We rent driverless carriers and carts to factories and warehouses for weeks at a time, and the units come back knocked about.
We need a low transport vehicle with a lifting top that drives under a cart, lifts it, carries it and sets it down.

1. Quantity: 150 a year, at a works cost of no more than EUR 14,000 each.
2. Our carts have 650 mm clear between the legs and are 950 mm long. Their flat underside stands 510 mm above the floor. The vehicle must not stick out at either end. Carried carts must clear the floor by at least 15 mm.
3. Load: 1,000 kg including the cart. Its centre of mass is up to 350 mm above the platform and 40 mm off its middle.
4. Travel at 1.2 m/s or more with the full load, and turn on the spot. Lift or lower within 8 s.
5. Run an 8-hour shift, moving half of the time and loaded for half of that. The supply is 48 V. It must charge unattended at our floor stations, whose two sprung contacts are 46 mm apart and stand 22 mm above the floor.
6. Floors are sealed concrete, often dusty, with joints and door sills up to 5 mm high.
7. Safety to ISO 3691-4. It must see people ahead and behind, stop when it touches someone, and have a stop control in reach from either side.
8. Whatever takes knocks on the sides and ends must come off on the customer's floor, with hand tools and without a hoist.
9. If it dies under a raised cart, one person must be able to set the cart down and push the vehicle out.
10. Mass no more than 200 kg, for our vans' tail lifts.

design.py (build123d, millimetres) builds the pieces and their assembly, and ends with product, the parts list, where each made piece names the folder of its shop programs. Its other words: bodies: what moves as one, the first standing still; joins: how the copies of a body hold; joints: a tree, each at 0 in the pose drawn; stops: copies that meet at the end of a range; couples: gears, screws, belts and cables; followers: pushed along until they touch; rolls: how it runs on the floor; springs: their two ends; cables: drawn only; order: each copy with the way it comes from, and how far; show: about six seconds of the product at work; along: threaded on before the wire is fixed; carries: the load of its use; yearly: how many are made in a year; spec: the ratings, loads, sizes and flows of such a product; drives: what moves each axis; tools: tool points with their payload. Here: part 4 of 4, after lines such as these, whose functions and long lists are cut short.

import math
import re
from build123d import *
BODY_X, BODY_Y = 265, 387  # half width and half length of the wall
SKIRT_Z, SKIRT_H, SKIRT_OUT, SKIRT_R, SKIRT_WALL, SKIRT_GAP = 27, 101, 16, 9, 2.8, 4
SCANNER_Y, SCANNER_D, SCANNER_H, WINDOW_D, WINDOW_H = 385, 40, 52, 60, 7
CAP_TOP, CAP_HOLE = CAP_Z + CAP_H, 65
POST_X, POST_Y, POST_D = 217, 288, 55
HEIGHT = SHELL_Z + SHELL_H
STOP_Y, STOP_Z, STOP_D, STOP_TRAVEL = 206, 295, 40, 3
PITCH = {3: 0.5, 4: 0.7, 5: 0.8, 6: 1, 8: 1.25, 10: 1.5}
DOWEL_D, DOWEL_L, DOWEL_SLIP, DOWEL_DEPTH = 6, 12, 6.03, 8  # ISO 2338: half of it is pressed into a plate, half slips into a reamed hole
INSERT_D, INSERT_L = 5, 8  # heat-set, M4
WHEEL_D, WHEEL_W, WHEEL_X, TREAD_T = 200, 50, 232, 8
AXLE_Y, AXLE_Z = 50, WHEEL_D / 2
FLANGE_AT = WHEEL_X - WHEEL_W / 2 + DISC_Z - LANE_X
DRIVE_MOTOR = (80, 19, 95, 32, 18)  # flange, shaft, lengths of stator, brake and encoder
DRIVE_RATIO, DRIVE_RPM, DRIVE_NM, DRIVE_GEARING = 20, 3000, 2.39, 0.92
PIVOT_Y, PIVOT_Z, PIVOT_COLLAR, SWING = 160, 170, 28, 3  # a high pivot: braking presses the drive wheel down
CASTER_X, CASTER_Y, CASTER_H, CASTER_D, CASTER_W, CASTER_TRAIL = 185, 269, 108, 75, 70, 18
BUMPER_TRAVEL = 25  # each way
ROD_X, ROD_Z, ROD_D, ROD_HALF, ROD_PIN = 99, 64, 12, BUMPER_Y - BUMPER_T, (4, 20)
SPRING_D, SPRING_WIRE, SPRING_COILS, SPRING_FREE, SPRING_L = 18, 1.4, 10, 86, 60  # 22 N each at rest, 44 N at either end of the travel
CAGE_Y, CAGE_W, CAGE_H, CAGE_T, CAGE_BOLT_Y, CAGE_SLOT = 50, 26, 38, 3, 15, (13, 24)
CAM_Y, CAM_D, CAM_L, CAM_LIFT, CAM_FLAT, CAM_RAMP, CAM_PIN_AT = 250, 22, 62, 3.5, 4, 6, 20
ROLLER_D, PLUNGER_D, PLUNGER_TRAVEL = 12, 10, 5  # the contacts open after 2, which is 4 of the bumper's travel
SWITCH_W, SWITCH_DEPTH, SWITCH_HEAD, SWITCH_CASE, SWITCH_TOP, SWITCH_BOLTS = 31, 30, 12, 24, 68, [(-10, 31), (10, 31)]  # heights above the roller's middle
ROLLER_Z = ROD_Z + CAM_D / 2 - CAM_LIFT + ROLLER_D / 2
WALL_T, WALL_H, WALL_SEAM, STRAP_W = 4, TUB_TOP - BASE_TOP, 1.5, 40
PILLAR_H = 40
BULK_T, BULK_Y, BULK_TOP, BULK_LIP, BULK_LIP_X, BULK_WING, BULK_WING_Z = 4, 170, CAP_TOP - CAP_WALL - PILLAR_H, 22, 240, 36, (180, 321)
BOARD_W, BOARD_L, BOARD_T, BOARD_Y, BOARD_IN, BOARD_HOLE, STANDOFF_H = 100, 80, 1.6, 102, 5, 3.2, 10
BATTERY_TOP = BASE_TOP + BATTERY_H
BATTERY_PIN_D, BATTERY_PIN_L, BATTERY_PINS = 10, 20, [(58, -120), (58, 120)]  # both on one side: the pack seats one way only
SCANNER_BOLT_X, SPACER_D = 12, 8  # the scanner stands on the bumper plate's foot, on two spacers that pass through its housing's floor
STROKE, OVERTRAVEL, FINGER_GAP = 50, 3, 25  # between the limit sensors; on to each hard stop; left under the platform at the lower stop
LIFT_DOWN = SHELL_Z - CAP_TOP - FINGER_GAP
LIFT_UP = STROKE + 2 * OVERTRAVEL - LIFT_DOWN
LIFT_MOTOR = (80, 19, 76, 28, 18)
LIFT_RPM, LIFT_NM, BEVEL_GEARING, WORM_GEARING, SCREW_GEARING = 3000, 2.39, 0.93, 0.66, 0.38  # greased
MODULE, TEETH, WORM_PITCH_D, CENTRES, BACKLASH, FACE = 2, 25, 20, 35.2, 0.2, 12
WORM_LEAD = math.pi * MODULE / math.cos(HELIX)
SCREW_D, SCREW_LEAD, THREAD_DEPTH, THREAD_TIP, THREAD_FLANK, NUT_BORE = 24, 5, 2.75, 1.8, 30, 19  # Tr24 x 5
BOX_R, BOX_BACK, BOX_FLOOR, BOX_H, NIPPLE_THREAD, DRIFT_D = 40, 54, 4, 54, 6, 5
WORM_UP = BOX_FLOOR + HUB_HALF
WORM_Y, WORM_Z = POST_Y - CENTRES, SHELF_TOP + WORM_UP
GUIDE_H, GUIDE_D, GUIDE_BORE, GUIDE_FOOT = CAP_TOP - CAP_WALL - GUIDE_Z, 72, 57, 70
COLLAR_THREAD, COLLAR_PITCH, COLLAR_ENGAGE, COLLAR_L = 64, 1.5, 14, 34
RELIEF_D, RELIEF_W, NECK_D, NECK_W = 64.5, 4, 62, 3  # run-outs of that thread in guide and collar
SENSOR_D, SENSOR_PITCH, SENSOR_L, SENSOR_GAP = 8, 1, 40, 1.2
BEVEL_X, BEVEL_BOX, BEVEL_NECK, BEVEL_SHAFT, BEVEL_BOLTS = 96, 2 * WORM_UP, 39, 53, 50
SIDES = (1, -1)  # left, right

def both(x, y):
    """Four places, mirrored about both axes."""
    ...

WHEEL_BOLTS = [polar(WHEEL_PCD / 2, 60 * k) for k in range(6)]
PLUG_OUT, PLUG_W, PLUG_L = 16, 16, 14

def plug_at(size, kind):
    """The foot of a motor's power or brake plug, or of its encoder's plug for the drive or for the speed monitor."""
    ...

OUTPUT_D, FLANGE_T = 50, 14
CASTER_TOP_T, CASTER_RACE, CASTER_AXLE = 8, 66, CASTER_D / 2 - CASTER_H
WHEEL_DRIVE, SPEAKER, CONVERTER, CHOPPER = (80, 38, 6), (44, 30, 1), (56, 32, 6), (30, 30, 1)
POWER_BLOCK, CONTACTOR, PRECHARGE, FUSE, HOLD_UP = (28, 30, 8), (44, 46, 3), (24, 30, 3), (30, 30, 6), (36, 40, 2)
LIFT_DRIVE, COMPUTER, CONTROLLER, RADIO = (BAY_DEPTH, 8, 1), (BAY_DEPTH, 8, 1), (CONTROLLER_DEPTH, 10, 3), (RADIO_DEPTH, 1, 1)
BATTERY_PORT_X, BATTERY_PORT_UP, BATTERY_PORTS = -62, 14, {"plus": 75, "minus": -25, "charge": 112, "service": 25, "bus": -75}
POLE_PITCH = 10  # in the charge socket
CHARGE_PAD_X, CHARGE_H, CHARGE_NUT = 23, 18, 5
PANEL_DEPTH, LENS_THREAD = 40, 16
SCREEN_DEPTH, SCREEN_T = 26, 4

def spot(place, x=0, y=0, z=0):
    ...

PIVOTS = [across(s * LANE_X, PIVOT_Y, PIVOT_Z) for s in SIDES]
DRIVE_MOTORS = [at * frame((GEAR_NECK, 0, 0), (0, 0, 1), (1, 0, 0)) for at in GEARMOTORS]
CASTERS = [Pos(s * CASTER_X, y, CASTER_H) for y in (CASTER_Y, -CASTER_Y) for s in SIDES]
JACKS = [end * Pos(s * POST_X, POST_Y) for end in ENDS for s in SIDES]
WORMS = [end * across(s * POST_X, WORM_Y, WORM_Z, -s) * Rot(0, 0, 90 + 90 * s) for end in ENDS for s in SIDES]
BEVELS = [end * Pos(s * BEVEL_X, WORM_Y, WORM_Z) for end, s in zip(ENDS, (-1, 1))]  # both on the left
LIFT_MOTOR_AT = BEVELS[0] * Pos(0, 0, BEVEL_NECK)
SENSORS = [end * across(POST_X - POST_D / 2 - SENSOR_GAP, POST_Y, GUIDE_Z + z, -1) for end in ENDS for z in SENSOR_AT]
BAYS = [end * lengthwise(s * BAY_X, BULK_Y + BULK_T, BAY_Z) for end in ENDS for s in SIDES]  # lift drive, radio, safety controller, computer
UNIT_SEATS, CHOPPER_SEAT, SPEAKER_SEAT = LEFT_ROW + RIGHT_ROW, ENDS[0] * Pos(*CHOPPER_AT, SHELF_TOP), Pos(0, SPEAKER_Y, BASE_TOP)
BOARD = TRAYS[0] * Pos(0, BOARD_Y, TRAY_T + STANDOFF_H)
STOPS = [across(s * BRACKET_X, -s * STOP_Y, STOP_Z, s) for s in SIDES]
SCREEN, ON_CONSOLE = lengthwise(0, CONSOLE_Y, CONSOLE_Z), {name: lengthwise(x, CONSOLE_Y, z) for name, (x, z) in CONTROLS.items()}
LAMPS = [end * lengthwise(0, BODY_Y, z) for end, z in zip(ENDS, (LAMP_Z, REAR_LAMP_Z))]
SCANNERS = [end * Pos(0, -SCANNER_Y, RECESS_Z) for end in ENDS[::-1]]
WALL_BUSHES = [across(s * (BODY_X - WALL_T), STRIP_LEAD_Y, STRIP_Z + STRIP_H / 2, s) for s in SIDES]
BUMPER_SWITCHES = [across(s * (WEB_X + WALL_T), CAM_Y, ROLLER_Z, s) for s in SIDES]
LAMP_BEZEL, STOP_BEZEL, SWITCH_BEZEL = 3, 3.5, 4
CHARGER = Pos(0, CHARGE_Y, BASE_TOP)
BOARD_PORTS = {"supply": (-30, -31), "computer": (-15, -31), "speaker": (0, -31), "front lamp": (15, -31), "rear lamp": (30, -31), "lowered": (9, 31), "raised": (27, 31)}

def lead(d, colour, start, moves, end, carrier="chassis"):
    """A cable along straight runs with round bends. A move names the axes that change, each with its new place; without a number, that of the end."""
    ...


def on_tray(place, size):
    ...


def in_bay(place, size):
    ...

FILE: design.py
def on_motor(place, size):
    return {kind: spot(place * Pos(plug_at(size, kind)), x=PLUG_OUT) for kind in ("power", "brake", "encoder", "monitor")}


def harness():
    left, converter, hold_up, right, block, second, first, precharge, fuse, chopper, speaker = [on_tray(*unit) for unit in zip(
        (*UNIT_SEATS, CHOPPER_SEAT, SPEAKER_SEAT), (WHEEL_DRIVE, CONVERTER, HOLD_UP, WHEEL_DRIVE, POWER_BLOCK, CONTACTOR, CONTACTOR, PRECHARGE, FUSE, CHOPPER, SPEAKER))]
    lift, radio, safety, computer = [in_bay(*unit) for unit in zip(BAYS, (LIFT_DRIVE, RADIO, CONTROLLER, COMPUTER))]
    left_motor, right_motor, lift_motor = [on_motor(*unit) for unit in zip((*DRIVE_MOTORS, LIFT_MOTOR_AT), (DRIVE_MOTOR, DRIVE_MOTOR, LIFT_MOTOR))]
    pack = {name: Vector(BATTERY_PORT_X, y, BATTERY_TOP + BATTERY_PORT_UP) for name, y in BATTERY_PORTS.items()}
    board = {name: spot(BOARD, x, y, BOARD_T) for name, (x, y) in BOARD_PORTS.items()}
    console = {name: spot(at, z=-PANEL_DEPTH) for name, at in ON_CONSOLE.items()}
    isolator, service = [[console[name] + Vector(s * POLE_PITCH / 2, 0, 0) for s in SIDES] for name in ("isolator", "socket")]
    charge, studs = [pack["charge"] + Vector(0, s * POLE_PITCH / 2, 0) for s in SIDES], [spot(CHARGER, s * CHARGE_PAD_X, 0, CHARGE_H + CHARGE_NUT) for s in SIDES]
    stop, lamp, sensor, strip = [[spot(at, z=z) for at in places] for places, z in ((STOPS, -PANEL_DEPTH), (LAMPS, -PANEL_DEPTH), (SENSORS, SENSOR_L), (WALL_BUSHES, WALL_T))]
    bumper = [spot(at, 0, SWITCH_TOP - 8, SWITCH_DEPTH) for at in BUMPER_SWITCHES]
    scanner, screen = [spot(at, 7 * s, SCANNER_D / 2 + 4, 10) for at in SCANNERS for s in SIDES], spot(SCREEN, z=-SCREEN_DEPTH)
    return [
        # 48 V, from the pack to the power block
        lead(6, "red", pack["plus"], "x y z", fuse[4]),
        lead(6, "red", fuse[5], "z336 y228 x-14 xy282z290 z y", isolator[0]),
        lead(6, "red", isolator[1], "y272 x16 x-100y228 x z340 y z", fuse[0]),
        lead(6, "red", fuse[1], "z296 xy z", first[0]),
        lead(6, "red", first[2], "z296 y z", second[2]),
        lead(6, "red", second[0], "z296 xy z", block[6]),
        lead(6, "black", pack["minus"], "x-123 y18z284 x y z", block[4]),
        lead(3, "red", fuse[2], "z270 xy z", precharge[0]),
        lead(3, "red", precharge[2], "z274 x y z", block[0]),
        # 48 V, to the drives, the chopper and the converter
        lead(8, "orange", block[5], "z296 x y z", right[0]),
        lead(8, "orange", block[1], "z290 y-93 z346 y-231 x51 y-177 x123 y x z", left[4]),
        lead(8, "orange", block[3], "z292 y-159 xz350 y z", lift[0]),
        lead(7, "orange", block[2], "z294 y-132 z356 y-252 xy z", chopper[0]),
        lead(3, "red", fuse[3], "z334 x-90 y174 x114 y6 xy z", converter[4]),
        lead(3, "black", block[7], "z336 x-93 y-174 x123 y x z", converter[1]),
        # Charging
        lead(5, "red", studs[0], "z90 x6y298z130 z244 x-99 y180z208 y z x", charge[0]),
        lead(5, "black", studs[1], "z90 x-6y298z130 z244 x-93y228 z208 y z x", charge[1]),
        lead(7, "orange", service[1], "y291 x45z260 x-135 y231 z360 y75 yz x", pack["service"]),
        # 24 V
        lead(5, "grey", converter[2], "z288 y156 x135z352 y x z", computer[5]),
        lead(4, "grey", converter[5], "z296 xy z", hold_up[1]),
        lead(4, "grey", hold_up[0], "z296 xy z", board["supply"]),
        lead(5, "grey", converter[3], "z282 y126 x228z340 y x z", safety[11]),
        lead(4, "grey", converter[0], "z276 y165 z340 y297 z x y", console["key"]),
        lead(4, "grey", service[0], "y288 z246 xy258 z336 y z", safety[12]),
        # Motors and encoders; a wheel motor's leads hang in an open loop, which takes up the rocker's swing
        lead(8, "orange", left_motor["power"], "x244 z182 x174y-149 z258 x120z302 xy z", left[0], "left rocker"),
        lead(6, "green", left_motor["encoder"], "x250 z194 x183y-141 z304 xy z", left[3], "left rocker"),
        lead(8, "orange", right_motor["power"], "x-244 z182 x-174y-149 z296 x-114 y x z", right[3], "right rocker"),
        lead(6, "green", right_motor["encoder"], "x-238 z194 x-183y-141 z248 x-228z288 y x z", right[2], "right rocker"),
        lead(8, "orange", lift_motor["power"], "x z362 y z", lift[7]),
        lead(6, "green", lift_motor["encoder"], "x18 y-279 x y z", lift[6]),
        # Bus and data; a scanner's leads lie in a loop behind it, which takes up the bumper's travel
        lead(6, "purple", computer[1], "z352 y264 x51 x93z344 y-45 xy z", left[1]),
        lead(6, "purple", left[2], "z298 x135y-144 z338 y-192 x-123 y-141 x z288 y z", right[1]),
        lead(6, "purple", right[5], "z292 y-45 z346 y-174 xy z", lift[2]),
        lead(6, "purple", lift[3], "z342 y-165 x-171z y x", pack["bus"]),
        lead(5, "blue", computer[2], "z354 y174 x y z", radio[0]),
        lead(4, "blue", computer[6], "z366 x y138 yz310 z", board["computer"]),
        lead(5, "blue", screen, "y303 z266 x-75z352 xy z", computer[3]),
        lead(5, "blue", computer[4], "z340 y180 x-6 y x z", safety[19]),
        lead(5, "blue", scanner[1], "y-275 z97 y-309 z200 x-123z236 xy-228 x-216z352 y x z", computer[7], "bumper"),
        lead(5, "blue", scanner[2], "y275 z97 y309 z200 xz236 y261 z344 y z", computer[0], "bumper"),
        # Stop circuit: inputs
        lead(5, "yellow", scanner[0], "y-275 z97 y-309 z364 y-174 x y z", safety[25], "bumper"),
        lead(5, "yellow", scanner[3], "y275 z97 y309 z340 x144 xy z", safety[10], "bumper"),
        lead(5, "yellow", left_motor["monitor"], "x238 z176 x186y-148 z358 y130 xy z", safety[0], "left rocker"),
        lead(5, "yellow", right_motor["monitor"], "x-238 y-168z122 z160 x-186y-150 z240 x-230y-148z276 z362 y248 x-6 x30y218z342 xy z", safety[9], "right rocker"),
        lead(4, "yellow", bumper[0], "x132 y214 z234 y258 z336 xy z", safety[3]),
        lead(4, "yellow", bumper[1], "x-126 y212 z226 x32y242 z346 xy z", safety[8]),
        lead(4, "yellow", stop[0], "x198 z346 y x z", safety[22]),
        lead(4, "yellow", stop[1], "x-195 y246z336 x y z", safety[15]),
        lead(4, "yellow", strip[0], "x244 z122 x188z168 z190 x180y-154 z308 y156 xz348 y z", safety[23]),
        lead(4, "yellow", strip[1], "x-242 z130 x-202z166 z196 x-180y-154 z286 y-96 x-135 z346 x-102 y177 x y z", safety[18]),
        lead(4, "yellow", console["reset"], "y297 z336 x y z", safety[14]),
        lead(4, "yellow", console["release"], "y279 x z314 y240 z342 y z", safety[29]),
        # Stop circuit: contactors, STO and brakes
        lead(4, "yellow", safety[26], "z358 y231 x y144 yz290 z", first[1]),
        lead(4, "yellow", safety[17], "z346 y258 x-117 y xz294 z", second[1]),
        lead(4, "yellow", safety[21], "z346 y270 x y150 z274 y z", precharge[1]),
        lead(5, "yellow", safety[20], "z340 x y165 z304 y z", left[5]),
        lead(5, "yellow", safety[28], "z346 x-111 y-45 x z292 y z", right[4]),
        lead(5, "yellow", safety[27], "z364 x y z", lift[5]),
        lead(4, "yellow", left_motor["brake"], "x232 z172 x175y-138 z294 y165 z340 xy z", safety[13], "left rocker"),
        lead(4, "yellow", right_motor["brake"], "x-232 z172 x-175y-138 z282 x-102z366 y207 x yz336 z", safety[24], "right rocker"),
        lead(4, "yellow", lift_motor["brake"], "x12 z362 y-192 x174 y-147z310 y147 x132z342 xy z", safety[16]),
        # Limit sensors, speaker and lamps; each lamp's lead has a spare loop, so that its cover can be drawn off and then unplugged
        lead(4, "brown", sensor[0], "x-135 y-258z336 xy z", lift[1]),
        lead(4, "brown", sensor[1], "x z336 y z", lift[4]),
        lead(4, "brown", sensor[2], "x120 z336 y x z", board["lowered"]),
        lead(4, "brown", sensor[3], "x132 z350 y220 x y z", board["raised"]),
        lead(4, "brown", speaker[0], "z92 y-299 z338 x141 y-156 z270 xy-108 y z", board["speaker"]),
        lead(4, "brown", lamp[0], "y-330 x140 z218 x30 y-300 x141 z346 y-162 x z310 y z", board["front lamp"]),
        lead(4, "brown", lamp[1], "y330 x-140 z340 x-30 y300 x144 y210 x177 y x z", board["rear lamp"]),
    ]


# ================================================================ product
def named(name, *numbers):
    return [f"{name}-{n}" for n in numbers]


def lot(name, count, k=0):
    """The copies of the k-th lot of so many."""
    return named(name, *range(k * count + 1, (k + 1) * count + 1))


def made(material, finish, **more):
    return {"material": material, "finish": finish, **more}


def bought(name, finish, grams, material="steel", **more):
    return {"bought": name, "finish": finish, "material": material, "grams": grams, **more}


def thread(male, d, pitch, start, end):
    return {"male": male, "d": d, "pitch": pitch, "from": start, "to": end}


def barrel(d):
    return [thread(True, d, 1.5, [0, 0, -16], [0, 0, -0.5])]


def panel_nut(name, d):
    return bought(name, "black plastic", 4, "PA6", threads=[thread(False, d, 1.5, [0, 0, -5], [0, 0, 0])])


def put(copies, way=(0, 0, 1), travel=60, **more):
    return {"put": [copies] if isinstance(copies, str) else copies, "from": list(way), "travel": travel, **more}


BLUE, WHITE, TOP, GREY = "#0b4296 paint", "#e6e0d4 paint", "#e4e3df paint", "dark grey paint"
S235, S355, DC01, ALU = "mild steel S235", "structural steel S355", "steel DC01", "aluminium 6061-T6"
MADE = {
    "Base plate": made(S355, BLUE), "Side wall": made(S355, BLUE), "End wall": made(S355, BLUE), "Web": made(S355, BLUE), "Lug": made(S355, BLUE), "Stop lug": made(S355, BLUE),
    "Bridge": made(S355, BLUE), "Seam strap": made(S355, BLUE), "Cross beam": made(S355, BLUE), "Shelf": made(S355, GREY), "Bulkhead": made(S235, GREY), "Pivot ledge": made(S355, BLUE),
    "Rocker arm": made(S355, GREY), "Gearbox plate": made(S355, GREY), "Caster plate": made(S355, GREY),
    "Pivot shaft": made("steel C45", "blackened steel"), "Bearing seat": made(S355, "zinc steel"),
    "Wheel centre": made("cast iron", "black paint"), "Tread": made("TPU", "#d9641e plastic"), "Wheel guard": made(DC01, "zinc steel"),
    "Jack housing": made(ALU, "aluminium"), "Jack lid": made(ALU, "aluminium"),
    "Guide": made(ALU, "aluminium", threads=[thread(False, COLLAR_THREAD, COLLAR_PITCH, [0, 0, GUIDE_H - COLLAR_ENGAGE], [0, 0, GUIDE_H])]),
    "Collar": made("phosphor bronze", "#4a3c18 bronze", threads=[thread(True, COLLAR_THREAD, COLLAR_PITCH, [0, 0, -COLLAR_ENGAGE - 1], [0, 0, -NECK_W])]),
    "Worm": made("alloy steel 42CrMo4", "steel"), "Lift nut": made("phosphor bronze", "bronze"), "Lift screw": made("steel C45", "steel"), "Stop ring": made("steel C45", "blackened steel"),
    "Post": made("steel C45", "chrome"), "Post shim": made(DC01, "zinc steel"), "Cross shaft": made("steel C45", "blackened steel"),
    "Deck plate": made(S355, GREY), "Side rib": made(S355, GREY), "End rib": made(S355, GREY), "Middle rib": made(S355, GREY), "Hatch rib": made(S355, GREY), "Socket": made(S355, GREY), "Hatch": made(S355, GREY),
    "Platform shell": made("ABS", TOP), "Inlay": made("rubber NBR", "#e2e1dd rubber"), "Cap": made("ABS", WHITE), "Skirt": made("ABS", BLUE), "Skirt pad": made("ABS", "black plastic"),
    "Scanner housing": made("ABS", BLUE), "Front cover": made(DC01, WHITE), "Rear cover": made(DC01, WHITE), "Cover foot": made(S235, WHITE), "Cover ear": made(S235, WHITE),
    "Side panel": made(DC01, WHITE), "Panel fork": made(S235, WHITE), "Cap lid": made("aluminium 5052-H32", WHITE), "Console": made(DC01, GREY), "Button bracket": made(DC01, "zinc steel"),
    "Tray": made("aluminium 5052-H32", "aluminium"), "Harness tray": made("aluminium 5052-H32", "aluminium"), "Battery clamp": made(DC01, "zinc steel"), "IO board": made("FR4", "green"),
    "Service panel": made(DC01, WHITE), "Panel boss": made(S235, WHITE), "Eye lug": made(S355, GREY), "Skirt hook": made("ABS", "black plastic"), "Bumper plate": made("aluminium 5052-H32", "aluminium"),
    "Bumper rod": made("stainless steel 303", "stainless steel"), "Bumper cam": made("steel C45", "blackened steel"), "Spring cage": made(DC01, "zinc steel"), "Bumper spring": made("spring steel", "blackened steel")}

DRIVE_UNIT = f"servo gearmotor 48 V 750 W {DRIVE_RPM} rpm, right-angle planetary gearbox {DRIVE_RATIO}:1, spring brake 24 V 3.2 N m, sin/cos safety encoder SIL 2 / PL d with two separate outputs"
LIFT_UNIT = f"short servo gearmotor 48 V 750 W {LIFT_RPM} rpm, bevel gearbox 1:1 with three shafts, spring brake 24 V 2.5 N m, encoder 1000 lines"
TRANSFER_UNIT, PIVOT_UNIT = "bevel gearbox 1:1 with three shafts 12 mm, 8 N m, greased for life", "spherical plain bearing GE20 UK, 20 x 35 x 16, PTFE lined, 78 kN static"
CASTER_UNIT, TAPER_UNIT = "twin-wheel swivel castor 75 mm, polyurethane, 70 wide, top plate 80 x 80, 500 kg at 6 km/h", "taper roller bearing 32006, 30 x 55 x 17"
STOP_UNIT, LAMP_UNIT = "emergency stop button 30 mm, low 40 mm head, twist release, 2 NC", "signal lamp 22 mm, LED, 24 V 1 W, 44 mm yellow lens"
SWITCH_UNIT, RESET_UNIT, ISOLATOR_UNIT = "key selector switch 22 mm, 2 NO", "push button 22 mm, blue, 1 NO", "battery isolator switch 60 V 100 A for a 22 mm hole, lockable"
SCANNER_UNIT, CHARGE_UNIT = "safety laser scanner 24 V 4 W, type 3 (IEC 61496-3), PL d, with Ethernet, switched fields and two OSSD outputs", "charging base plate 60 V 40 A, two poles, with run-on ramps"
SOCKET_UNIT = "panel socket 22 mm, touch-proof, 2 poles 60 V 25 A and 2 poles 24 V 5 A"
BUMPER_UNIT = "safety position switch with roller plunger, 24 V, 2 NC slow action with positive opening (IEC 60947-5-1)"
PACK_UNIT = "LiFePO4 battery pack 48 V 40 Ah with protection board (BMS) and thermistors"
BEVEL_TAPS = [thread(False, 6, PITCH[6], [x, y, -WORM_UP], [x, y, 13 - WORM_UP]) for x, y in both(BEVEL_BOLTS / 2, BEVEL_BOLTS / 2)]
BOUGHT = {
    "Drive gearbox": bought(DRIVE_UNIT, "aluminium", 3400, "aluminium"),
    "Drive output": bought(DRIVE_UNIT, "steel", 1400, threads=[thread(False, 8, PITCH[8], [x, y, FLANGE_AT], [x, y, FLANGE_AT - FLANGE_T]) for x, y in WHEEL_BOLTS]),
    "Drive stator": bought(DRIVE_UNIT, "black paint", 1700), "Drive rotor": bought(DRIVE_UNIT, "steel", 650), "Drive brake": bought(DRIVE_UNIT, "dark grey paint", 600),
    "Drive encoder": bought(DRIVE_UNIT, "black plastic", 110, "PA6"),
    "Lift gearbox": bought(LIFT_UNIT, "aluminium", 850, "aluminium", threads=BEVEL_TAPS), "Lift output": bought(LIFT_UNIT, "steel", 220), "Link output": bought(LIFT_UNIT, "steel", 40),
    "Lift stator": bought(LIFT_UNIT, "black paint", 1400), "Lift rotor": bought(LIFT_UNIT, "steel", 550), "Lift brake": bought(LIFT_UNIT, "dark grey paint", 520), "Lift encoder": bought(LIFT_UNIT, "black plastic", 110, "PA6"),
    "Transfer gearbox": bought(TRANSFER_UNIT, "aluminium", 670, "aluminium", threads=BEVEL_TAPS), "Transfer output": bought(TRANSFER_UNIT, "steel", 220), "Transfer input": bought(TRANSFER_UNIT, "steel", 40),
    "Worm wheel": bought("throated worm wheel, module 2, 25 teeth, for a one-start right-hand worm of 20 pitch diameter, bronze CuSn12, bore 33 with keyway", "bronze", 135, "bronze"),
    "Caster top": bought(CASTER_UNIT, "zinc steel", 620),
    "Caster fork": bought(CASTER_UNIT, "zinc steel", 480), "Caster wheels": bought(CASTER_UNIT, "#30302e plastic", 560, "polyurethane on aluminium"),
    "Pivot bearing inner": bought(PIVOT_UNIT, "ground steel", 32, "bearing steel 100Cr6"), "Pivot bearing outer": bought(PIVOT_UNIT, "ground steel", 33, "bearing steel 100Cr6"),
    "Worm bearing inner": {"bought": "BEARING 6001"}, "Worm bearing outer": {"bought": "BEARING 6001"},  # 2RS: their lips seal the worm's bore
    # Each jack is filled with lithium EP grease NLGI 1, and topped up every 3 months from the side opening: past the worm and through the upper bearing to the lowered nut; 10 g more lie on the nut, in the post
    "Grease nipple": bought("grease nipple M6, DIN 71412 C, 90 degrees", "zinc steel", 8.3, "zinc steel", threads=[thread(True, NIPPLE_THREAD, PITCH[6], [0, 0, -5.5], [0, 0, 0])]),
    "Winding plug": bought("closed rubber grommet for a 20 mm hole, 1.5 mm panel", "#e6e0d4 rubber", 1.3, "rubber EPDM"), "Wall bush": bought("snap bush for a 14 mm hole, bore 10", "black plastic", 0.5, "PA6"),
    "Dowel": {"bought": f"ISO2338 {DOWEL_D}x{DOWEL_L}"}, "Battery pin": {"bought": f"ISO2338 {BATTERY_PIN_D}x{BATTERY_PIN_L}"},
    "Jack bearing cup": bought(TAPER_UNIT, "ground steel", 56, "bearing steel 100Cr6"), "Jack bearing cone": bought(TAPER_UNIT, "ground steel", 114, "bearing steel 100Cr6"),
    "Circlip": bought("bore circlip DIN 472 28 x 1.2, groove 29.4 x 1.3", "blackened spring steel", 1.777, "spring steel", flexible=True),
    "Guide bush": bought("wrapped composite bush 55 x 60 x 30", "tin-plated steel", 102, "mild steel strip with sintered bronze and PTFE lining"),
    "Key": bought("parallel key DIN6885 A 4 x 4 x 10, steel C45", "bright steel", 1.15, "steel C45"), "Wiper": {"bought": "ORING 55x2", "material": "rubber NBR"},

    "Post pin": bought("slotted spring pin ISO 8752 8 x 14, heavy duty", "oiled spring steel", 2.9, "spring steel"), "Ring pin": bought("slotted spring pin ISO 8752 6 x 30, heavy duty", "oiled spring steel", 4, "spring steel"),
    "Rod pin": bought("slotted spring pin ISO 8752 4 x 20, heavy duty", "oiled spring steel", 1.2, "spring steel"), "Skirt insert": {"bought": f"INSERT M4x{INSERT_L}"},
    "Rod bush": bought("flanged plain bush 12 x 14 x 9, flange 20, plastic", "dark grey plastic", 0.7, "PA6"),
    "Bumper switch": bought(BUMPER_UNIT, "yellow plastic", 70, "PA6"), "Switch plunger": bought(BUMPER_UNIT, "steel", 15),
    "Coupling": bought("jaw coupling 30 x 42, bores 12 with keyways, 7.5 N m", "aluminium", 62, "aluminium"),
    "Sleeve coupling half": bought("two-piece clamp coupling 30 x 48, bore 12 with keyway, 30 N m", "blackened steel", 105),
    "Buffer": bought("polyurethane rubber buffer 25 x 15, 90 Shore A, one stud M6 x 6", "black rubber", 16, "rubber", threads=[thread(True, 6, PITCH[6], [0, 0, 0], [0, 0, -6])]),
    "Catch magnet": bought("pot magnet 25 x 6, 140 N, stud M4 cut to 4 mm", "nickel", 22, threads=[thread(True, 4, PITCH[4], [0, 0, 0], [0, 0, -BULK_T])]),
    "Shim": bought("bearing shim 48.5 x 55, steel, from a set of 0.1 to 0.5 thick", "bright steel", 3), "Standoff nut": {"bought": "ISO4032 M3"}, "Screen nut": {"bought": "ISO4032 M3"},
    "Foam pad": bought("self-adhesive EPDM foam pad 80 x 26 x 6", "black foam", 2, "foam"),
    "Standoff": bought("hexagon standoff M3 x 10, male and female", "brass", 2, "brass", threads=[thread(True, 3, PITCH[3], [0, 0, 0], [0, 0, -5]), thread(False, 3, PITCH[3], [0, 0, STANDOFF_H], [0, 0, STANDOFF_H - 6])]),
    "Cap pillar": bought("hexagon standoff M4 x 40, male and female", "zinc steel", 12, threads=[thread(True, 4, PITCH[4], [0, 0, 0], [0, 0, -6]), thread(False, 4, PITCH[4], [0, 0, PILLAR_H], [0, 0, PILLAR_H - 8])]),
    "Clinch nut": bought("self-clinching nut M4 with knurled shank, for a 5.4 mm hole", "zinc steel", 0.6, threads=[thread(False, 4, PITCH[4], [0, 0, -2], [0, 0, 1.4])]),
    "Grommet": bought("rubber grommet for a 30 mm hole, bore 24, 8 mm panel", "black rubber", 4, "rubber"), "Tray grommet": bought("rubber grommet for a 30 mm hole, bore 24, 2 mm panel", "black rubber", 3, "rubber"),
    "Battery": bought(PACK_UNIT, "#27496d paint", 18000),
    "Charge block": bought(CHARGE_UNIT, "black plastic", 280, "PA6"), "Plus contact": bought(CHARGE_UNIT, "copper", 52, "copper"), "Minus contact": bought(CHARGE_UNIT, "copper", 52, "copper"),
    "Wheel drive": bought("servo drive 48 V, 20 A rated, 40 A peak, CANopen, two STO inputs, encoder output", "black anodised aluminium", 420, "aluminium"),
    "Lift drive": bought("servo drive 48 V, 20 A rated, 40 A peak, CANopen, two STO inputs, encoder output, limit inputs", "black anodised aluminium", 420, "aluminium"),
    "Computer": bought("fanless vehicle computer 24 V 20 W with CAN, Ethernet, RS-485 and inertial unit", "aluminium", 560, "aluminium"),
    "Radio": bought("WLAN client 24 V 4 W with two aerials", "light grey plastic", 220, "ABS"),
    "Safety controller": bought("configurable safety controller 24 V 6 W, PL e, with a speed and direction monitor for two sin/cos encoders and two-pole outputs of 2 A", "yellow plastic", 420, "PA6"),
    "Switching strip": bought("pressure-sensitive safety strip 25 x 10, self-adhesive, 24 V, two channels, cut to length", "black rubber", 125, "rubber"),
    "Speaker": bought("warning sounder 24 V 3 W, cased", "black plastic", 120, "ABS"), "Power block": bought("two-pole distribution block 100 A, covered, with four branch fuses of 30 A, 80 V", "grey plastic", 160, "PA6"),
    "Contactor": bought("DC contactor 100 A with mirror contact, coil 24 V with suppressor", "black plastic", 330, "PA6"), "Fuse holder": bought("covered fuse holder with fuses 63 A, 10 A and 3 A, 80 V", "black plastic", 110, "PA6"),
    "Precharge unit": bought("precharge unit 48 V: relay 24 V and resistor 22 ohms 50 W", "grey plastic", 110, "PA6"),
    "Brake chopper": bought("brake chopper 48 V, on at 58 V, with resistor 2 ohms, 2 kJ a stop", "aluminium", 260, "aluminium"),
    "Hold-up unit": bought("capacitor buffer module 24 V 10 A, 400 J", "aluminium", 280, "aluminium"),
    "Converter": bought("DC converter 48 V to 24 V 10 A with remote switch input", "aluminium", 330, "aluminium"),
    "Limit sensor": bought("inductive proximity sensor M8 x 1, 24 V PNP, with lock nut", "nickel", 18, "brass", threads=[thread(True, SENSOR_D, SENSOR_PITCH, [0, 0, 0], [0, 0, 10])]),
    "Scanner": bought(SCANNER_UNIT, "#55565a paint", 110, "aluminium", threads=[thread(False, 3, PITCH[3], [s * SCANNER_BOLT_X, 0, 0], [s * SCANNER_BOLT_X, 0, 8]) for s in SIDES]),
    "Scanner band": bought(SCANNER_UNIT, "#b8862b plastic", 14, "PC"), "Scanner spacer": bought("steel spacer 3.2 x 8 x 15", "zinc steel", 5),
    "Lamp": bought(LAMP_UNIT, "#8a8560 plastic", 24, "PC", threads=barrel(22) + [thread(False, LENS_THREAD, 1, [0, 0, LAMP_BEZEL], [0, 0, LAMP_BEZEL - 6])]),
    "Lamp lens": bought(LAMP_UNIT, "#f0ee1c plastic", 10, "PC", threads=[thread(True, LENS_THREAD, 1, [0, 0, 0], [0, 0, -5])]), "Lamp nut": panel_nut(LAMP_UNIT, 22),
    "Stop button": bought(STOP_UNIT, "#3a1414 plastic", 42, "PA6", threads=barrel(30)), "Stop button head": bought(STOP_UNIT, "#b5121b plastic", 9, "PA6"), "Stop button nut": panel_nut(STOP_UNIT, 30),
    "Key switch": bought(SWITCH_UNIT, "chrome", 45, "zinc", threads=barrel(22)), "Key switch barrel": bought(SWITCH_UNIT, "nickel", 16, "zinc"), "Key switch nut": panel_nut(SWITCH_UNIT, 22),
    "Reset button": bought(RESET_UNIT, "black plastic", 24, "PA6", threads=barrel(22)), "Reset button head": bought(RESET_UNIT, "#1f5fbf plastic", 3, "PA6"), "Reset button nut": panel_nut(RESET_UNIT, 22),
    "Isolator": bought(ISOLATOR_UNIT, "yellow plastic", 90, "PA6", threads=barrel(22)), "Isolator knob": bought(ISOLATOR_UNIT, "#b5121b plastic", 10, "PA6"), "Isolator nut": panel_nut(ISOLATOR_UNIT, 22),
    "Service socket": bought(SOCKET_UNIT, "black plastic", 30, "PA6", threads=barrel(22)), "Service socket nut": panel_nut(SOCKET_UNIT, 22),
    "Touchscreen": bought("touchscreen panel 5 inch, 24 V 4 W", "black plastic", 240, "ABS")}
# Every screw in steel or aluminium, each stud and each collar is set with medium threadlocker
SCREWS = {"ISO4762 M3x6": ["Board"], "ISO4762 M3x10": ["Screen"], "ISO4762 M3x25": ["Scanner"], "ISO4762 M4x6": ["Bay", "Unit", "Harness", "Tray", "Clamp"], "ISO4762 M4x8": ["Fork", "Bracket"],
          "ISO4762 M4x10": ["Lid", "Skirt"], "ISO4762 M4x35": ["Switch"], "ISO4762 M5x8": ["Guard"], "ISO4762 M5x12": ["Charge", "Cage", "Rod"], "ISO4762 M5x80": ["Jack"], "ISO4762 M6x20": ["Lift motor"],
          "ISO4762 M8x16": ["Caster"], "ISO4762 M8x20": ["Wheel", "Shelf", "Console"], "ISO4762 M8x25": ["Seat"], "ISO4762 M8x30": ["Post"], "ISO4762 M10x120": ["Gearbox"],
          "ISO10642 M4x8": ["Shell"], "ISO10642 M5x10": ["Cover"], "ISO7380 M4x12": ["Panel"], "TAPPING 2.9x9.5": ["Housing"]}

HANDS, TIPS, COVERS = ("left", "right"), ("front", "rear"), ("Front cover-1", "Rear cover-1")
UPWARD, BELOW, LEFTWARD, RIGHTWARD, FORWARD, REARWARD = (0, 0, 1), (0, 0, -1), (1, 0, 0), (-1, 0, 0), (0, -1, 0), (0, 1, 0)
RIBS = [copy for name in ("Side rib", "End rib", "Middle rib", "Hatch rib") for copy in lot(name, 2)]
bodies = {"chassis": ["Base plate-1"],
          "platform": ["Deck plate-1", "Platform shell-1", "Hatch-1", "Inlay-1", *RIBS, *lot("Eye lug", 4), *lot("Post screw", 12), *lot("Post pin", 8), *lot("Shell screw", 6),
                       *[copy for name in ("Socket", "Post", "Post shim", "Lift nut") for copy in lot(name, 4)]],
          "reset button": ["Reset button head-1"]}
joints = [{"name": "lift", "type": "slide", "on": "chassis", "moves": "platform", "at": [POST_X, POST_Y, CAP_TOP], "axis": UPWARD, "range": [-LIFT_DOWN, LIFT_UP]},
          {"name": "reset button", "type": "slide", "on": "chassis", "moves": "reset button", "at": spot(ON_CONSOLE["reset"]), "axis": FORWARD, "range": [0, STOP_TRAVEL], "holds_by": "hand"}]
for name, turns, body in (("key", "Key switch barrel-1", "Key switch-1"), ("release", "Key switch barrel-2", "Key switch-2"), ("isolator", "Isolator knob-1", "Isolator-1")):
    bodies[name] = [turns]
    joints.append({"name": name, "type": "hinge", "on": "chassis", "moves": name, "at": spot(ON_CONSOLE[name]), "axis": FORWARD, "range": [0, 90], "holds_by": [turns, body]})
stops = [{"joint": "lift", "at": -LIFT_DOWN, "between": ["Lift nut-3", "Jack lid-3"]}, {"joint": "lift", "at": LIFT_UP, "between": ["Lift nut-3", "Stop ring-3"]}]
couples, drives = [], []
# Fillet welds (MAG) in chassis, rockers, shelves and deck; feet, ears, forks and bosses are stitched to the covers by TIG, from above
joins = [[copy, "Base plate-1", "weld"] for name in ("Side wall", "Web", "Bridge", "End wall") for copy in lot(name, 2)]
joins += [[copy, other, "weld"] for copy in lot("Web", 2) for other in (*lot("Bridge", 2), *lot("End wall", 2), "Cross beam-1")] + [[copy, "Cross beam-1", "weld"] for copy in lot("Seam strap", 2)]
joins += [[f"Pivot ledge-{n}", f"{wall}-{n}", "weld"] for n in (1, 2) for wall in ("Web", "Side wall")]
joins += [[f"Seam strap-{k + 1}", wall, "weld"] for k in range(4) for wall in (f"Side wall-{k % 2 + 1}", f"End wall-{k // 2 + 1}")]
joins += [[f"Lug-{k + 1}", f"{'Side wall' if k < 4 else 'Web'}-{k % 2 + 1}", "weld"] for k in range(8)] + [[copy, "Bridge-2", "weld"] for copy in lot("Stop lug", 2)]
joins += [[copy, "Cross beam-1", "weld"] for copy in lot("Caster plate", 2, 1)] + [["Inlay-1", "Platform shell-1", "rests"], ["Hatch-1", "Deck plate-1", "rests"]]
joins += [[copy, "Deck plate-1", "weld"] for copy in (*RIBS, *lot("Eye lug", 4), *lot("Socket", 4))] + [[a, b, "weld"] for a in lot("Middle rib", 2) for b in (*lot("Side rib", 2), *lot("Hatch rib", 2))]
joins += [[f"Socket-{n}", f"{rib}-{k}", "weld"] for n, side, end in ((1, 2, 2), (2, 1, 2), (3, 1, 1), (4, 2, 1)) for rib, k in (("Side rib", side), ("End rib", end))]
TRAY_NUTS = named("Clinch nut", *range(1, 7)), named("Clinch nut", *range(7, 19))
joins += [[copy, f"Tray-{k + 1}", "press"] for k, nuts in enumerate(TRAY_NUTS) for copy in nuts]
joins += [[copy, "Base plate-1", "press"] for copy in lot("Battery pin", 2)]
# Neither panel carries a lead. Two screws hold the left one by its forks, and the magnets keep it flat
joins += [[copy, "Side panel-1", "magnet"] for copy in lot("Catch magnet", 4)] + [[copy, "Side panel-1", "weld"] for copy in lot("Panel fork", 2)]
joins += [[copy, "Service panel-1", "weld"] for copy in lot("Panel boss", 4)]
for n in range(1, 9):
    joins += [[f"Worm bearing inner-{n}", f"Worm-{(n + 1) // 2}", "press"], [f"Jack bearing cone-{n}", f"Lift screw-{(n + 1) // 2}", "press"]]

# A push of 50 N anywhere on the nose or the tail, a scanner included, slides the whole bumper
bodies["bumper"] = [copy for count, names in {2: ("Bumper rod", "Bumper cam", "Bumper plate", "Skirt", "Scanner housing", "Scanner", "Scanner band"), 6: ("Rod pin",),
                                              4: ("Rod screw", "Skirt pad", "Skirt hook", "Scanner spacer", "Scanner screw"), 8: ("Housing screw", "Skirt insert", "Skirt screw")}.items()
                    for name in names for copy in lot(name, count)]
joints.append({"name": "bumper", "type": "slide", "on": "chassis", "moves": "bumper", "at": [ROD_X, 0, ROD_Z], "axis": REARWARD, "range": [-BUMPER_TRAVEL, BUMPER_TRAVEL]})
springs, followers = [], []
for k, (hand, s) in enumerate(zip(HANDS, SIDES)):
    n, name = k + 1, f"{hand} bumper switch"
    bodies[name] = [f"Switch plunger-{n}"]
    joints.append({"name": name, "type": "slide", "on": "chassis", "moves": name, "at": [s * ROD_X, CAM_Y, ROLLER_Z], "axis": UPWARD, "range": [0, PLUNGER_TRAVEL]})
    followers.append({"joint": name, "between": [f"Switch plunger-{n}", f"Bumper cam-{n}"], "toward": -1})
    springs.append({"copy": f"Bumper spring-{n}", "from": ["chassis", [s * ROD_X, CAGE_Y - SPRING_L / 2, ROD_Z]], "to": ["bumper", [s * ROD_X, CAGE_Y + SPRING_L / 2, ROD_Z]], "window": True})
    stops.append({"joint": "bumper", "at": s * BUMPER_TRAVEL, "between": [f"Bumper plate-{n}", f"Rod bush-{2 * n}"]})
    joins += [*[[copy, f"Skirt-{n}", "glue"] for copy in (*lot("Skirt pad", 2, k), *lot("Skirt hook", 2, k))], [f"Switching strip-{n}", f"Side wall-{n}", "glue"],
              *[[copy, f"Bridge-{n}", "press"] for copy in lot("Rod bush", 2, k)], *[[copy, f"Bumper rod-{n}", "press"] for copy in (*lot("Rod pin", 2, k), f"Rod pin-{n + 4}")],
              [f"Rod pin-{n + 4}", f"Bumper cam-{n}", "press"]]
joins += [[f"Skirt insert-{n}", f"Skirt pad-{(n + 1) // 2}", "press"] for n in range(1, 9)]

# The floor, not the payload, sets the rockers; they swing only where it is uneven
for k, (hand, s) in enumerate(zip(HANDS, SIDES)):
    n = k + 1
    bodies[f"{hand} rocker"] = [*[f"{name}-{n}" for name in ("Rocker arm", "Gearbox plate", "Caster plate", "Pivot shaft", "Caster top", "Drive gearbox", "Drive stator", "Drive brake", "Drive encoder")],
                                *lot("Pivot bearing inner", 2, k), *lot("Gearbox screw", 4, k), *lot("Dowel", 2, k + 2), *lot("Caster screw", 4, k)]
    bodies[f"{hand} wheel"] = [f"Drive output-{n}", f"Wheel centre-{n}", f"Tread-{n}", *lot("Wheel screw", 6, k)]
    bodies[f"{hand} rotor"], bodies[f"{hand} stop button"] = [f"Drive rotor-{n}"], [f"Stop button head-{n}"]
    joints += [{"name": f"{hand} rocker", "type": "hinge", "on": "chassis", "moves": f"{hand} rocker", "at": spot(PIVOTS[k]), "axis": [1, 0, 0], "range": [-SWING, SWING], "holds_by": "load"},
               {"name": f"{hand} wheel", "type": "hinge", "on": f"{hand} rocker", "moves": f"{hand} wheel", "at": [s * WHEEL_X, AXLE_Y, AXLE_Z], "axis": [1, 0, 0]},
               {"name": f"{hand} rotor", "type": "hinge", "on": f"{hand} rocker", "moves": f"{hand} rotor", "at": spot(DRIVE_MOTORS[k]), "axis": [0, s, 0]},
               {"name": f"{hand} stop button", "type": "slide", "on": "chassis", "moves": f"{hand} stop button", "at": spot(STOPS[k]), "axis": [-s, 0, 0], "range": [0, STOP_TRAVEL],
                "holds_by": [f"Stop button head-{n}", f"Stop button-{n}"]}]
    stops += [{"joint": f"{hand} rocker", "at": SWING, "between": [f"Rocker arm-{n}", f"Buffer-{n}"]}, {"joint": f"{hand} rocker", "at": -SWING, "between": [f"Rocker arm-{n}", f"Buffer-{n + 2}"]}]
    couples.append({"follows": f"{hand} rotor", "drive": f"{hand} wheel", "ratio": DRIVE_RATIO, "between": [f"Drive rotor-{n}", f"Drive output-{n}"], "unit": True})
    torque = round(DRIVE_NM * DRIVE_RATIO * DRIVE_GEARING)
    drives.append({"joint": f"{hand} wheel", "by": [f"Drive stator-{n}", f"Drive rotor-{n}"], "rated": torque, "peak": 2 * torque, "speed": 6 * DRIVE_RPM / DRIVE_RATIO, "brake": True})
    joins += [[f"Gearbox plate-{n}", f"Rocker arm-{n}", "weld"], [f"Caster plate-{n}", f"Rocker arm-{n}", "weld"], [f"Pivot shaft-{n}", f"Rocker arm-{n}", "press"], [f"Tread-{n}", f"Wheel centre-{n}", "overmould"],
              *[[copy, f"Pivot shaft-{n}", "press"] for copy in lot("Pivot bearing inner", 2, k)], *[[copy, f"Gearbox plate-{n}", "press"] for copy in lot("Dowel", 2, k + 2)],
              [f"Wall bush-{n}", f"Side wall-{n}", "press"], *[[copy, f"Pivot ledge-{n}", "press"] for copy in lot("Dowel", 2, k)]]

for k, carrier in enumerate(("left rocker", "right rocker", "chassis", "chassis")):
    name = f"caster {k + 1}"
    bodies[name], bodies[f"{name} wheels"] = [f"Caster fork-{k + 1}"], [f"Caster wheels-{k + 1}"]
    joints += [{"name": name, "type": "hinge", "on": carrier, "moves": name, "at": spot(CASTERS[k]), "axis": UPWARD},
               {"name": f"{name} wheels", "type": "hinge", "on": name, "moves": f"{name} wheels", "at": spot(CASTERS[k], 0, CASTER_TRAIL, CASTER_AXLE), "axis": [1, 0, 0]}]

for k in range(4):
    n, shelf_copy = k + 1, f"Shelf-{k // 2 + 1}"
    bodies[f"spindle {n}"] = [f"Lift screw-{n}", f"Worm wheel-{n}", f"Stop ring-{n}", f"Ring pin-{n}", f"Key-{n + 12}", *lot("Jack bearing cone", 2, k)]
    joints.append({"name": f"spindle {n}", "type": "hinge", "on": "chassis", "moves": f"spindle {n}", "at": spot(JACKS[k], z=WORM_Z), "axis": UPWARD})
    joins += [[f"Guide bush-{n}", f"Guide-{n}", "press"], *[[copy, f"{name}-{n}", "press"] for copy in lot("Post pin", 2, k) for name in ("Post", "Lift nut")],
              *[[f"Ring pin-{n}", f"{name}-{n}", "press"] for name in ("Stop ring", "Lift screw")], *[[copy, shelf_copy, "press"] for copy in lot("Dowel", 2, k + 4)]]

# One motor turns all four worms: the front pair from its own gearbox, the rear pair by the link shaft and the transfer gearbox
LIFT_NEWTONS = round(LIFT_NM * BEVEL_GEARING * TEETH * WORM_GEARING * SCREW_GEARING * 2000 * math.pi / SCREW_LEAD, -2)
drives.append({"joint": "lift", "by": ["Lift stator-1", "Lift rotor-1"], "rated": LIFT_NEWTONS, "peak": LIFT_NEWTONS, "speed": LIFT_RPM / 60 / TEETH * SCREW_LEAD, "brake": True})
for k, (tip, output, way) in enumerate(zip(TIPS, ("Lift output-1", "Transfer output-1"), (RIGHTWARD, LEFTWARD))):
    n = k + 1
    bodies[f"{tip} shafts"] = [output, *lot("Worm", 2, k), f"Cross shaft-{n}", *lot("Coupling", 2, k), f"Coupling-{n + 6}", *lot("Key", 2, k), *lot("Key", 2, k + 4), *lot("Worm bearing inner", 4, k)]
    joints.append({"name": f"{tip} shafts", "type": "hinge", "on": "chassis", "moves": f"{tip} shafts", "at": spot(BEVELS[k]), "axis": way})
    joins += [[f"Bulkhead-{n}", f"Shelf-{n}", "weld"], [f"Foam pad-{n}", f"Battery clamp-{n}", "glue"], *[[copy, COVERS[k], "weld"] for copy in (*lot("Cover foot", 2, k), *lot("Cover ear", 2, k))],
              *[[copy, f"Cross shaft-{n + 2}", "clamp"] for copy in lot("Sleeve coupling half", 2)]]
bodies["lift rotor"] = ["Lift rotor-1"]
bodies["link shaft"] = ["Link output-1", "Transfer input-1", *lot("Cross shaft", 2, 1), *lot("Coupling", 2, 2), *lot("Key", 4, 1), *lot("Sleeve coupling half", 2)]
joints += [{"name": "lift rotor", "type": "hinge", "on": "chassis", "moves": "lift rotor", "at": spot(LIFT_MOTOR_AT), "axis": UPWARD},
           {"name": "link shaft", "type": "hinge", "on": "chassis", "moves": "link shaft", "at": spot(BEVELS[0]), "axis": REARWARD}]
couples += [{"follows": "spindle 1", "drive": "lift", "ratio": -360 / SCREW_LEAD, "between": ["Lift screw-1", "Lift nut-1"]},
            {"follows": "front shafts", "drive": "spindle 1", "ratio": -TEETH, "between": ["Worm-1", "Worm wheel-1"]},
            {"follows": "lift rotor", "drive": "front shafts", "ratio": 1, "between": ["Lift rotor-1", "Lift output-1"], "unit": True},
            {"follows": "link shaft", "drive": "front shafts", "ratio": 1, "between": ["Link output-1", "Lift output-1"], "unit": True},
            {"follows": "rear shafts", "drive": "link shaft", "ratio": 1, "between": ["Transfer output-1", "Transfer input-1"], "unit": True},
            *[{"follows": f"spindle {n}", "drive": f"{TIPS[n > 2]} shafts", "ratio": -1 / TEETH, "between": [f"Worm wheel-{n}", f"Worm-{n}"]} for n in (2, 3, 4)]]


def caster_steps(k):
    """Two screws go straight up, two round the wheels, which are swivelled away for the key."""
    screws = lot("Caster screw", 4, k)
    return [put([f"Caster {part}-{k + 1}" for part in ("top", "fork", "wheels")], BELOW, 110), put(screws[:2], BELOW, 110),
            *[{"put": [screw], "path": [[0, 0, -17], [13 * s, 0, 0], [0, 0, -93]]} for screw, s in zip(screws[2:], SIDES)]]


def rocker_steps(k):
    n = k + 1
    steps = [{"put": [f"Rocker arm-{n}"]}, put([f"Gearbox plate-{n}", f"Caster plate-{n}"], BELOW, 120), put(lot("Dowel", 2, k + 2), BELOW, 20), put(f"Pivot shaft-{n}", LEFTWARD, 80)]
    for m, out in ((2 * k + 1, LEFTWARD), (2 * k + 2, RIGHTWARD)):
        steps += [put([f"Pivot bearing inner-{m}", f"Pivot bearing outer-{m}"], out, 30), put(f"Bearing seat-{m}", out, 30)]
    return {"group": f"rocker {n}", "steps": steps}


def drive_steps(k):
    """A gearmotor with its wheel, built aside and lifted in from below."""
    n, out = k + 1, (SIDES[k], 0, 0)
    return [{"group": f"wheel {n}", "steps": [{"put": [f"Wheel centre-{n}"]}, put(f"Tread-{n}", out, in_place="poured")]},  # injected onto the blasted and primed rim
            {"group": f"drive {n}", "steps": [{"put": [f"Drive {part}-{n}" for part in ("gearbox", "output", "stator", "rotor", "brake", "encoder")]}, put(f"@wheel {n}", out), put(lot("Wheel screw", 6, k), out)]},
            put(f"@drive {n}", BELOW, 190), put(lot("Gearbox screw", 4, k), BELOW, 140)]


def jack_steps(k, out):
    """One jack with its post, built aside; out points along the worm, away from the gearbox."""
    n, inward, outboard = k + 1, [-v for v in out], 1 if k > 1 else -1
    low, high = 2 * k + 1, 2 * k + 2
    return [{"group": f"spindle {n}", "steps": [{"put": [f"Lift screw-{n}"]}, put(f"Key-{n + 12}", (0, -outboard, 0), 20), put(f"Worm wheel-{n}", travel=160),
                                                put([f"Jack bearing cone-{low}", f"Jack bearing cup-{low}"], BELOW, 30), put([f"Jack bearing cone-{high}", f"Jack bearing cup-{high}"], travel=140)]},
            {"group": f"jack {n}", "steps": [
                {"put": [f"Jack housing-{n}"]}, put(f"@spindle {n}"), put(f"Worm-{n}", inward, 90, lead=WORM_LEAD, at=spot(WORMS[k])),
                put([f"Worm bearing inner-{low}", f"Worm bearing outer-{low}"], inward), put([f"Worm bearing inner-{high}", f"Worm bearing outer-{high}"], out, 30),
                put(f"Circlip-{low}", inward), put(f"Circlip-{high}", out, 30), put(f"Key-{n + 8}", (0, outboard, 0), 20), put(f"Grease nipple-{n}", (0, -outboard, 0), 20),
                put(f"Shim-{n}", travel=130), put(f"Jack lid-{n}", travel=130), put(f"Lift nut-{n}", travel=90, lead=SCREW_LEAD, at=spot(JACKS[k])), put(f"Stop ring-{n}", travel=20), put(f"Ring pin-{n}", REARWARD),
                put(f"Post-{n}", travel=90), put(f"Post pin-{low}", (0, -outboard, 0), 20), put(f"Post pin-{high}", (0, outboard, 0), 20)]},
            {"group": f"guide {n}", "steps": [{"put": [f"Guide-{n}"]}, put(f"Guide bush-{n}", travel=90)]}]


def lift_steps(k):
    """A shelf with its two jacks, its gearbox and its half of the link shaft."""
    n, s = k + 1, (-1, 1)[k]
    outboard, inboard, steps = (0, s, 0), (0, -s, 0), []
    aside = [{"group": f"shaft {m}", "steps": [{"put": [f"Cross shaft-{m}"]}, put(lot("Key", 2, m - 1), way, 20)]} for m, way in ((n, outboard), (n + 2, UPWARD))]
    for j, out in ((2 * k, (s, 0, 0)), (2 * k + 1, (-s, 0, 0))):
        m = j + 1
        aside += jack_steps(j, out)
        steps += [put(f"Coupling-{m}", out), *[put(f"@shaft {n}", out), put(f"Coupling-{n + 6}", out)] * (out == RIGHTWARD), put(f"@jack {m}", out, 100), put(lot("Dowel", 2, j + 4), BELOW, 90),
                  put(f"@guide {m}", travel=220), put(lot("Jack screw", 4, j), BELOW, 90)]
    gearbox = [[f"Lift {part}-1" for part in ("gearbox", "output", "stator", "rotor", "brake", "encoder")] + ["Link output-1"], [f"Transfer {part}-1" for part in ("gearbox", "output", "input")]][k]
    extras = [[put("Brake chopper-1"), put(lot("Unit screw", 2, 9))], [put(lot("Buffer", 2), BELOW)]][k]
    return [*aside, {"group": f"lift unit {n}", "steps": [
        {"put": [f"Shelf-{n}"]}, put(f"Bulkhead-{n}"), put(f"Grommet-{n}"), *extras,
        put([["Lift drive-1", "Radio-1"], ["Safety controller-1", "Computer-1"]][k], outboard, 80), put(lot("Bay screw", 4, k), outboard, 30), put(f"Button bracket-{n}", outboard), put(lot("Bracket screw", 2, k), outboard, 50),
        put(gearbox, outboard, 160), put(lot("Lift motor screw", 4, k), BELOW), put(f"Coupling-{n + 4}", inboard), put(f"@shaft {n + 2}", inboard),
        *steps, put(lot("Limit sensor", 2, k), (-s, 0, 0), 20), put(lot("Catch magnet", 2, k), LEFTWARD, 20)]}]


def rod_steps(k):
    """A bumper rod is pushed in from the front, through its spring and its cam."""
    n, out = k + 1, (SIDES[k], 0, 0)
    return [put([f"Bumper switch-{n}", f"Switch plunger-{n}"], travel=100), put(lot("Switch screw", 2, k), out, 40), put(f"Bumper spring-{n}", travel=120), put(f"Bumper cam-{n}", out, 30),
            put(f"Bumper rod-{n}", FORWARD, 2 * BODY_Y), put(lot("Rod pin", 2, k), travel=120), put(f"Rod pin-{n + 4}", out, 30)]


def skirt_steps(k):
    n, s = k + 1, SIDES[k]
    return [{"group": f"skirt {n}", "steps": [{"put": [f"Skirt-{n}"]}, put([*lot("Skirt pad", 2, k), *lot("Skirt hook", 2, k)], (-s, 0, 0), 130), put(lot("Skirt insert", 4, k), BELOW, 20)]},
            put(f"@skirt {n}", (s, 0, 0), 300), put(lot("Skirt screw", 4, k), BELOW, 12)]


def cover_steps(k):
    n, s = k + 1, (-1, 1)[k]
    return [{"group": f"cover {n}", "steps": [{"put": [COVERS[k]]}, put([*lot("Cover foot", 2, k), *lot("Cover ear", 2, k)], (0, -s, 0)), put([f"Lamp-{n}", f"Lamp lens-{n}"], (0, s, 0)), put(f"Lamp nut-{n}", (0, -s, 0))]},
            put(f"@cover {n}", (0, s, 0), 260), put(f"Cover screw-{2 * k + 1}", (s, 0, 0), 20), put(f"Cover screw-{2 * k + 2}", (-s, 0, 0), 20)]


def control_steps(name, *parts, n=1):
    return [put([f"{piece}-{n}" for piece in (name, *[f"{name} {part}" for part in parts])], REARWARD), put(f"{name} nut-{n}", FORWARD, 42)]


order = [
    {"put": ["Base plate-1"]}, put(lot("Web", 2), travel=140), put("Bridge-1", FORWARD), put("Bridge-2", REARWARD), put(lot("Side wall", 2), travel=140), put("End wall-1", FORWARD, 150), put("End wall-2", REARWARD, 150),
    put(lot("Seam strap", 4), travel=140), put(lot("Pivot ledge", 2)), put(lot("Lug", 8)), put(lot("Stop lug", 2), travel=100),
    {"group": "beam", "steps": [{"put": ["Cross beam-1"]}, put(lot("Caster plate", 2, 1), BELOW)]}, put("@beam", travel=80),
    put([*lot("Dowel", 4), *lot("Battery pin", 2), *lot("Buffer", 2, 1)], travel=150), put("Wall bush-1", RIGHTWARD, 20), put("Wall bush-2", LEFTWARD, 20),
    put(["Charge block-1", "Plus contact-1", "Minus contact-1"], travel=160), put(lot("Charge screw", 2), travel=150), put("Speaker-1", travel=150), put(lot("Unit screw", 2, 10), travel=150),
    put(lot("Rod bush", 2), FORWARD, 20), put(lot("Rod bush", 2, 1), REARWARD, 20), put(lot("Spring cage", 2), travel=150), put(lot("Cage screw", 4), travel=150), *rod_steps(0), *rod_steps(1),
    put("Bumper plate-1", FORWARD), put("Bumper plate-2", REARWARD), put(lot("Rod screw", 2), FORWARD, 20), put(lot("Rod screw", 2, 1), REARWARD, 20),
    put("Scanner housing-1", FORWARD), put("Scanner housing-2", REARWARD), put(lot("Housing screw", 4), REARWARD, 20), put(lot("Housing screw", 4, 1), FORWARD, 20),
    rocker_steps(0), rocker_steps(1), put("@rocker 1", travel=180), put("@rocker 2", travel=180), put(lot("Seat screw", 8), travel=150), put(lot("Wheel guard", 2), BELOW, 190), put(lot("Guard screw", 4), BELOW, 20),
    put("Switching strip-1", LEFTWARD, 20), put("Switching strip-2", RIGHTWARD, 20),
    *[{"put": lot("Scanner spacer", 2, k), "path": [[0, 0, 17], [0, -40 * s, 0]]} for k, s in enumerate(SIDES)],
    put(["Scanner-1", "Scanner band-1"], FORWARD), put(["Scanner-2", "Scanner band-2"], REARWARD), put(lot("Scanner screw", 4), BELOW, 26),
    *lift_steps(0), *lift_steps(1), put("@lift unit 1", travel=90), put("@lift unit 2", travel=90), put(lot("Shelf screw", 6), travel=200),
    *[step for n, s in zip((1, 2), SIDES) for step in (put([f"Stop button-{n}", f"Stop button head-{n}"], (s, 0, 0)), {"put": [f"Stop button nut-{n}"], "path": [[-38 * s, 0, 0], [0, -12 * s, 0], [0, 0, 120]]})],
    {"put": ["Sleeve coupling half-2"], "path": [[0, 0, -8], [-40, 0, 0], [0, 0, 160]]}, put("Sleeve coupling half-1", travel=150),
    put("Console-1", REARWARD), put(lot("Console screw", 2), travel=120),
    *control_steps("Key switch", "barrel", n=2), *control_steps("Reset button", "head"), *control_steps("Key switch", "barrel"), *control_steps("Service socket"), *control_steps("Isolator", "knob"),
    put("Touchscreen-1", REARWARD), put(lot("Screen screw", 4), REARWARD, 20), put(lot("Screen nut", 4), FORWARD, 20),
    *[{"group": f"tray {k + 1}", "steps": [{"put": [f"Tray-{k + 1}"]}, put(nuts, BELOW, 10), put(f"Tray grommet-{k + 1}"), *[put(lot("Standoff", 4), travel=20), put(lot("Standoff nut", 4), BELOW, 10)] * (k == 0)]}
      for k, nuts in enumerate(TRAY_NUTS)],
    put("@tray 1", travel=130), put("@tray 2", travel=130), put(lot("Tray screw", 4), REARWARD, 20), put(lot("Tray screw", 4, 1), FORWARD, 20),
    put([*lot("Wheel drive", 2), *lot("Contactor", 2), "Converter-1", "Hold-up unit-1", "Power block-1", "Precharge unit-1", "Fuse holder-1"], travel=130), put(lot("Unit screw", 18), travel=130),
    put("IO board-1", travel=130), put(lot("Board screw", 4), travel=130), put(lot("Harness tray", 2)), put(lot("Harness screw", 4)), put(lot("Cap pillar", 2)),
    put("Cap-1", travel=110), *[{"group": f"collar {n}", "steps": [{"put": [f"Collar-{n}"]}, put(f"Wiper-{n}", travel=20)]} for n in range(1, 5)], *[put(f"@collar {n}", travel=110) for n in range(1, 5)],
    {"group": "deck", "steps": [{"put": ["Deck plate-1"]}, *[put(lot(name, 2), BELOW) for name in ("Side rib", "End rib", "Middle rib", "Hatch rib")], put([*lot("Eye lug", 4), *lot("Socket", 4)], BELOW)]},
    put(lot("Post shim", 4), travel=20), put("@deck"), put(lot("Post screw", 12), travel=80), put("Platform shell-1", travel=90), put(lot("Shell screw", 6), travel=20),
    # Hoisted by its eye bolts, from below
    *drive_steps(0), *drive_steps(1), *[step for k in range(4) for step in caster_steps(k)],
    # On its wheels: what follows also comes off again where the vehicle stands
    *skirt_steps(0), *skirt_steps(1), *cover_steps(0), *cover_steps(1),
    {"group": "side panel", "steps": [{"put": ["Side panel-1"]}, put(lot("Panel fork", 2), RIGHTWARD)]}, put("@side panel", LEFTWARD, 140),
    {"group": "service panel", "steps": [{"put": ["Service panel-1"]}, put(lot("Panel boss", 4), LEFTWARD)]}, put("@service panel", RIGHTWARD), put(lot("Panel screw", 4), RIGHTWARD, 20), put("Winding plug-1", RIGHTWARD, 20),
    put(lot("Fork screw", 2), travel=180), put("Battery-1", travel=480),
    *[step for n, s in zip((1, 2), SIDES) for step in ({"group": f"clamp {n}", "steps": [{"put": [f"Battery clamp-{n}"]}, put(f"Foam pad-{n}", BELOW, 10)]},
                                                       {"put": [f"@clamp {n}"], "path": [[0, 0, 4], [0, 6 * s, 0], [0, 0, 220]]}, put(lot("Clamp screw", 3, n - 1), (0, s, 0), 20))],
    put("Cap lid-1", travel=140), put(lot("Lid screw", 2), travel=140), put("Hatch-1", travel=20), put("Inlay-1", travel=20)]

# The chassis stands on the two front casters and the two rockers' pivots; the drive wheels carry 35% of a centred full load.
# Limits with the full load: its centre within 50 of the platform's middle and 400 above it; 1.4 m/s2 in braking and in curves; steps of 2 mm and a twist of 2 mm in the floor.
# At those limits wheels lift at 1.9 m/s2 sideways and 1.6 lengthwise, and the spring brakes alone give 1.3.
PAYLOAD_KG, LOWERED = 1000, OVERTRAVEL - LIFT_DOWN
product = {
    "name": "Compact transport AGV with lift top",
    "yearly": 150,
    "pieces": {**{name: {"folder": name.lower().replace(" ", "_"), **entry} for name, entry in MADE.items()}, **BOUGHT,
               **{f"{use} screw": {"bought": size} for size, uses in SCREWS.items() for use in uses}},
    "bodies": bodies, "joins": joins, "joints": joints, "stops": stops, "couples": couples, "drives": drives, "springs": springs, "followers": followers,
    "tools": [{"on": "Inlay-1", "at": [0, 0, HEIGHT], "payload_kg": PAYLOAD_KG}],
    "carries": [{"on": ["Inlay-1"], "newtons": 9.81 * PAYLOAD_KG}],
    "rolls": {"along": FORWARD, "wheels": [["left wheel", "Tread-1"], ["right wheel", "Tread-2"], *[[f"caster {n} wheels", f"Caster wheels-{n}"] for n in range(1, 5)]]},
    "cables": harness(),
    "order": order,
    "show": [{"move": {"lift": LOWERED}, "seconds": 0.8}, {"light": True, "seconds": 0.3}, {"move": {"roll": 350}, "seconds": 1.2}, {"move": {"lift": LOWERED + STROKE}, "seconds": 1.4},
             {"move": {"roll": 700}, "seconds": 1.2}, {"move": {"lift": LOWERED}, "seconds": 1.2}, {"move": {"roll": 0}, "seconds": 1.4}],
    "spec": {"size": [2 * (BODY_X + SKIRT_OUT), None, HEIGHT], "grams": 160000,
             "volts": 48, "run_hours": 8}}
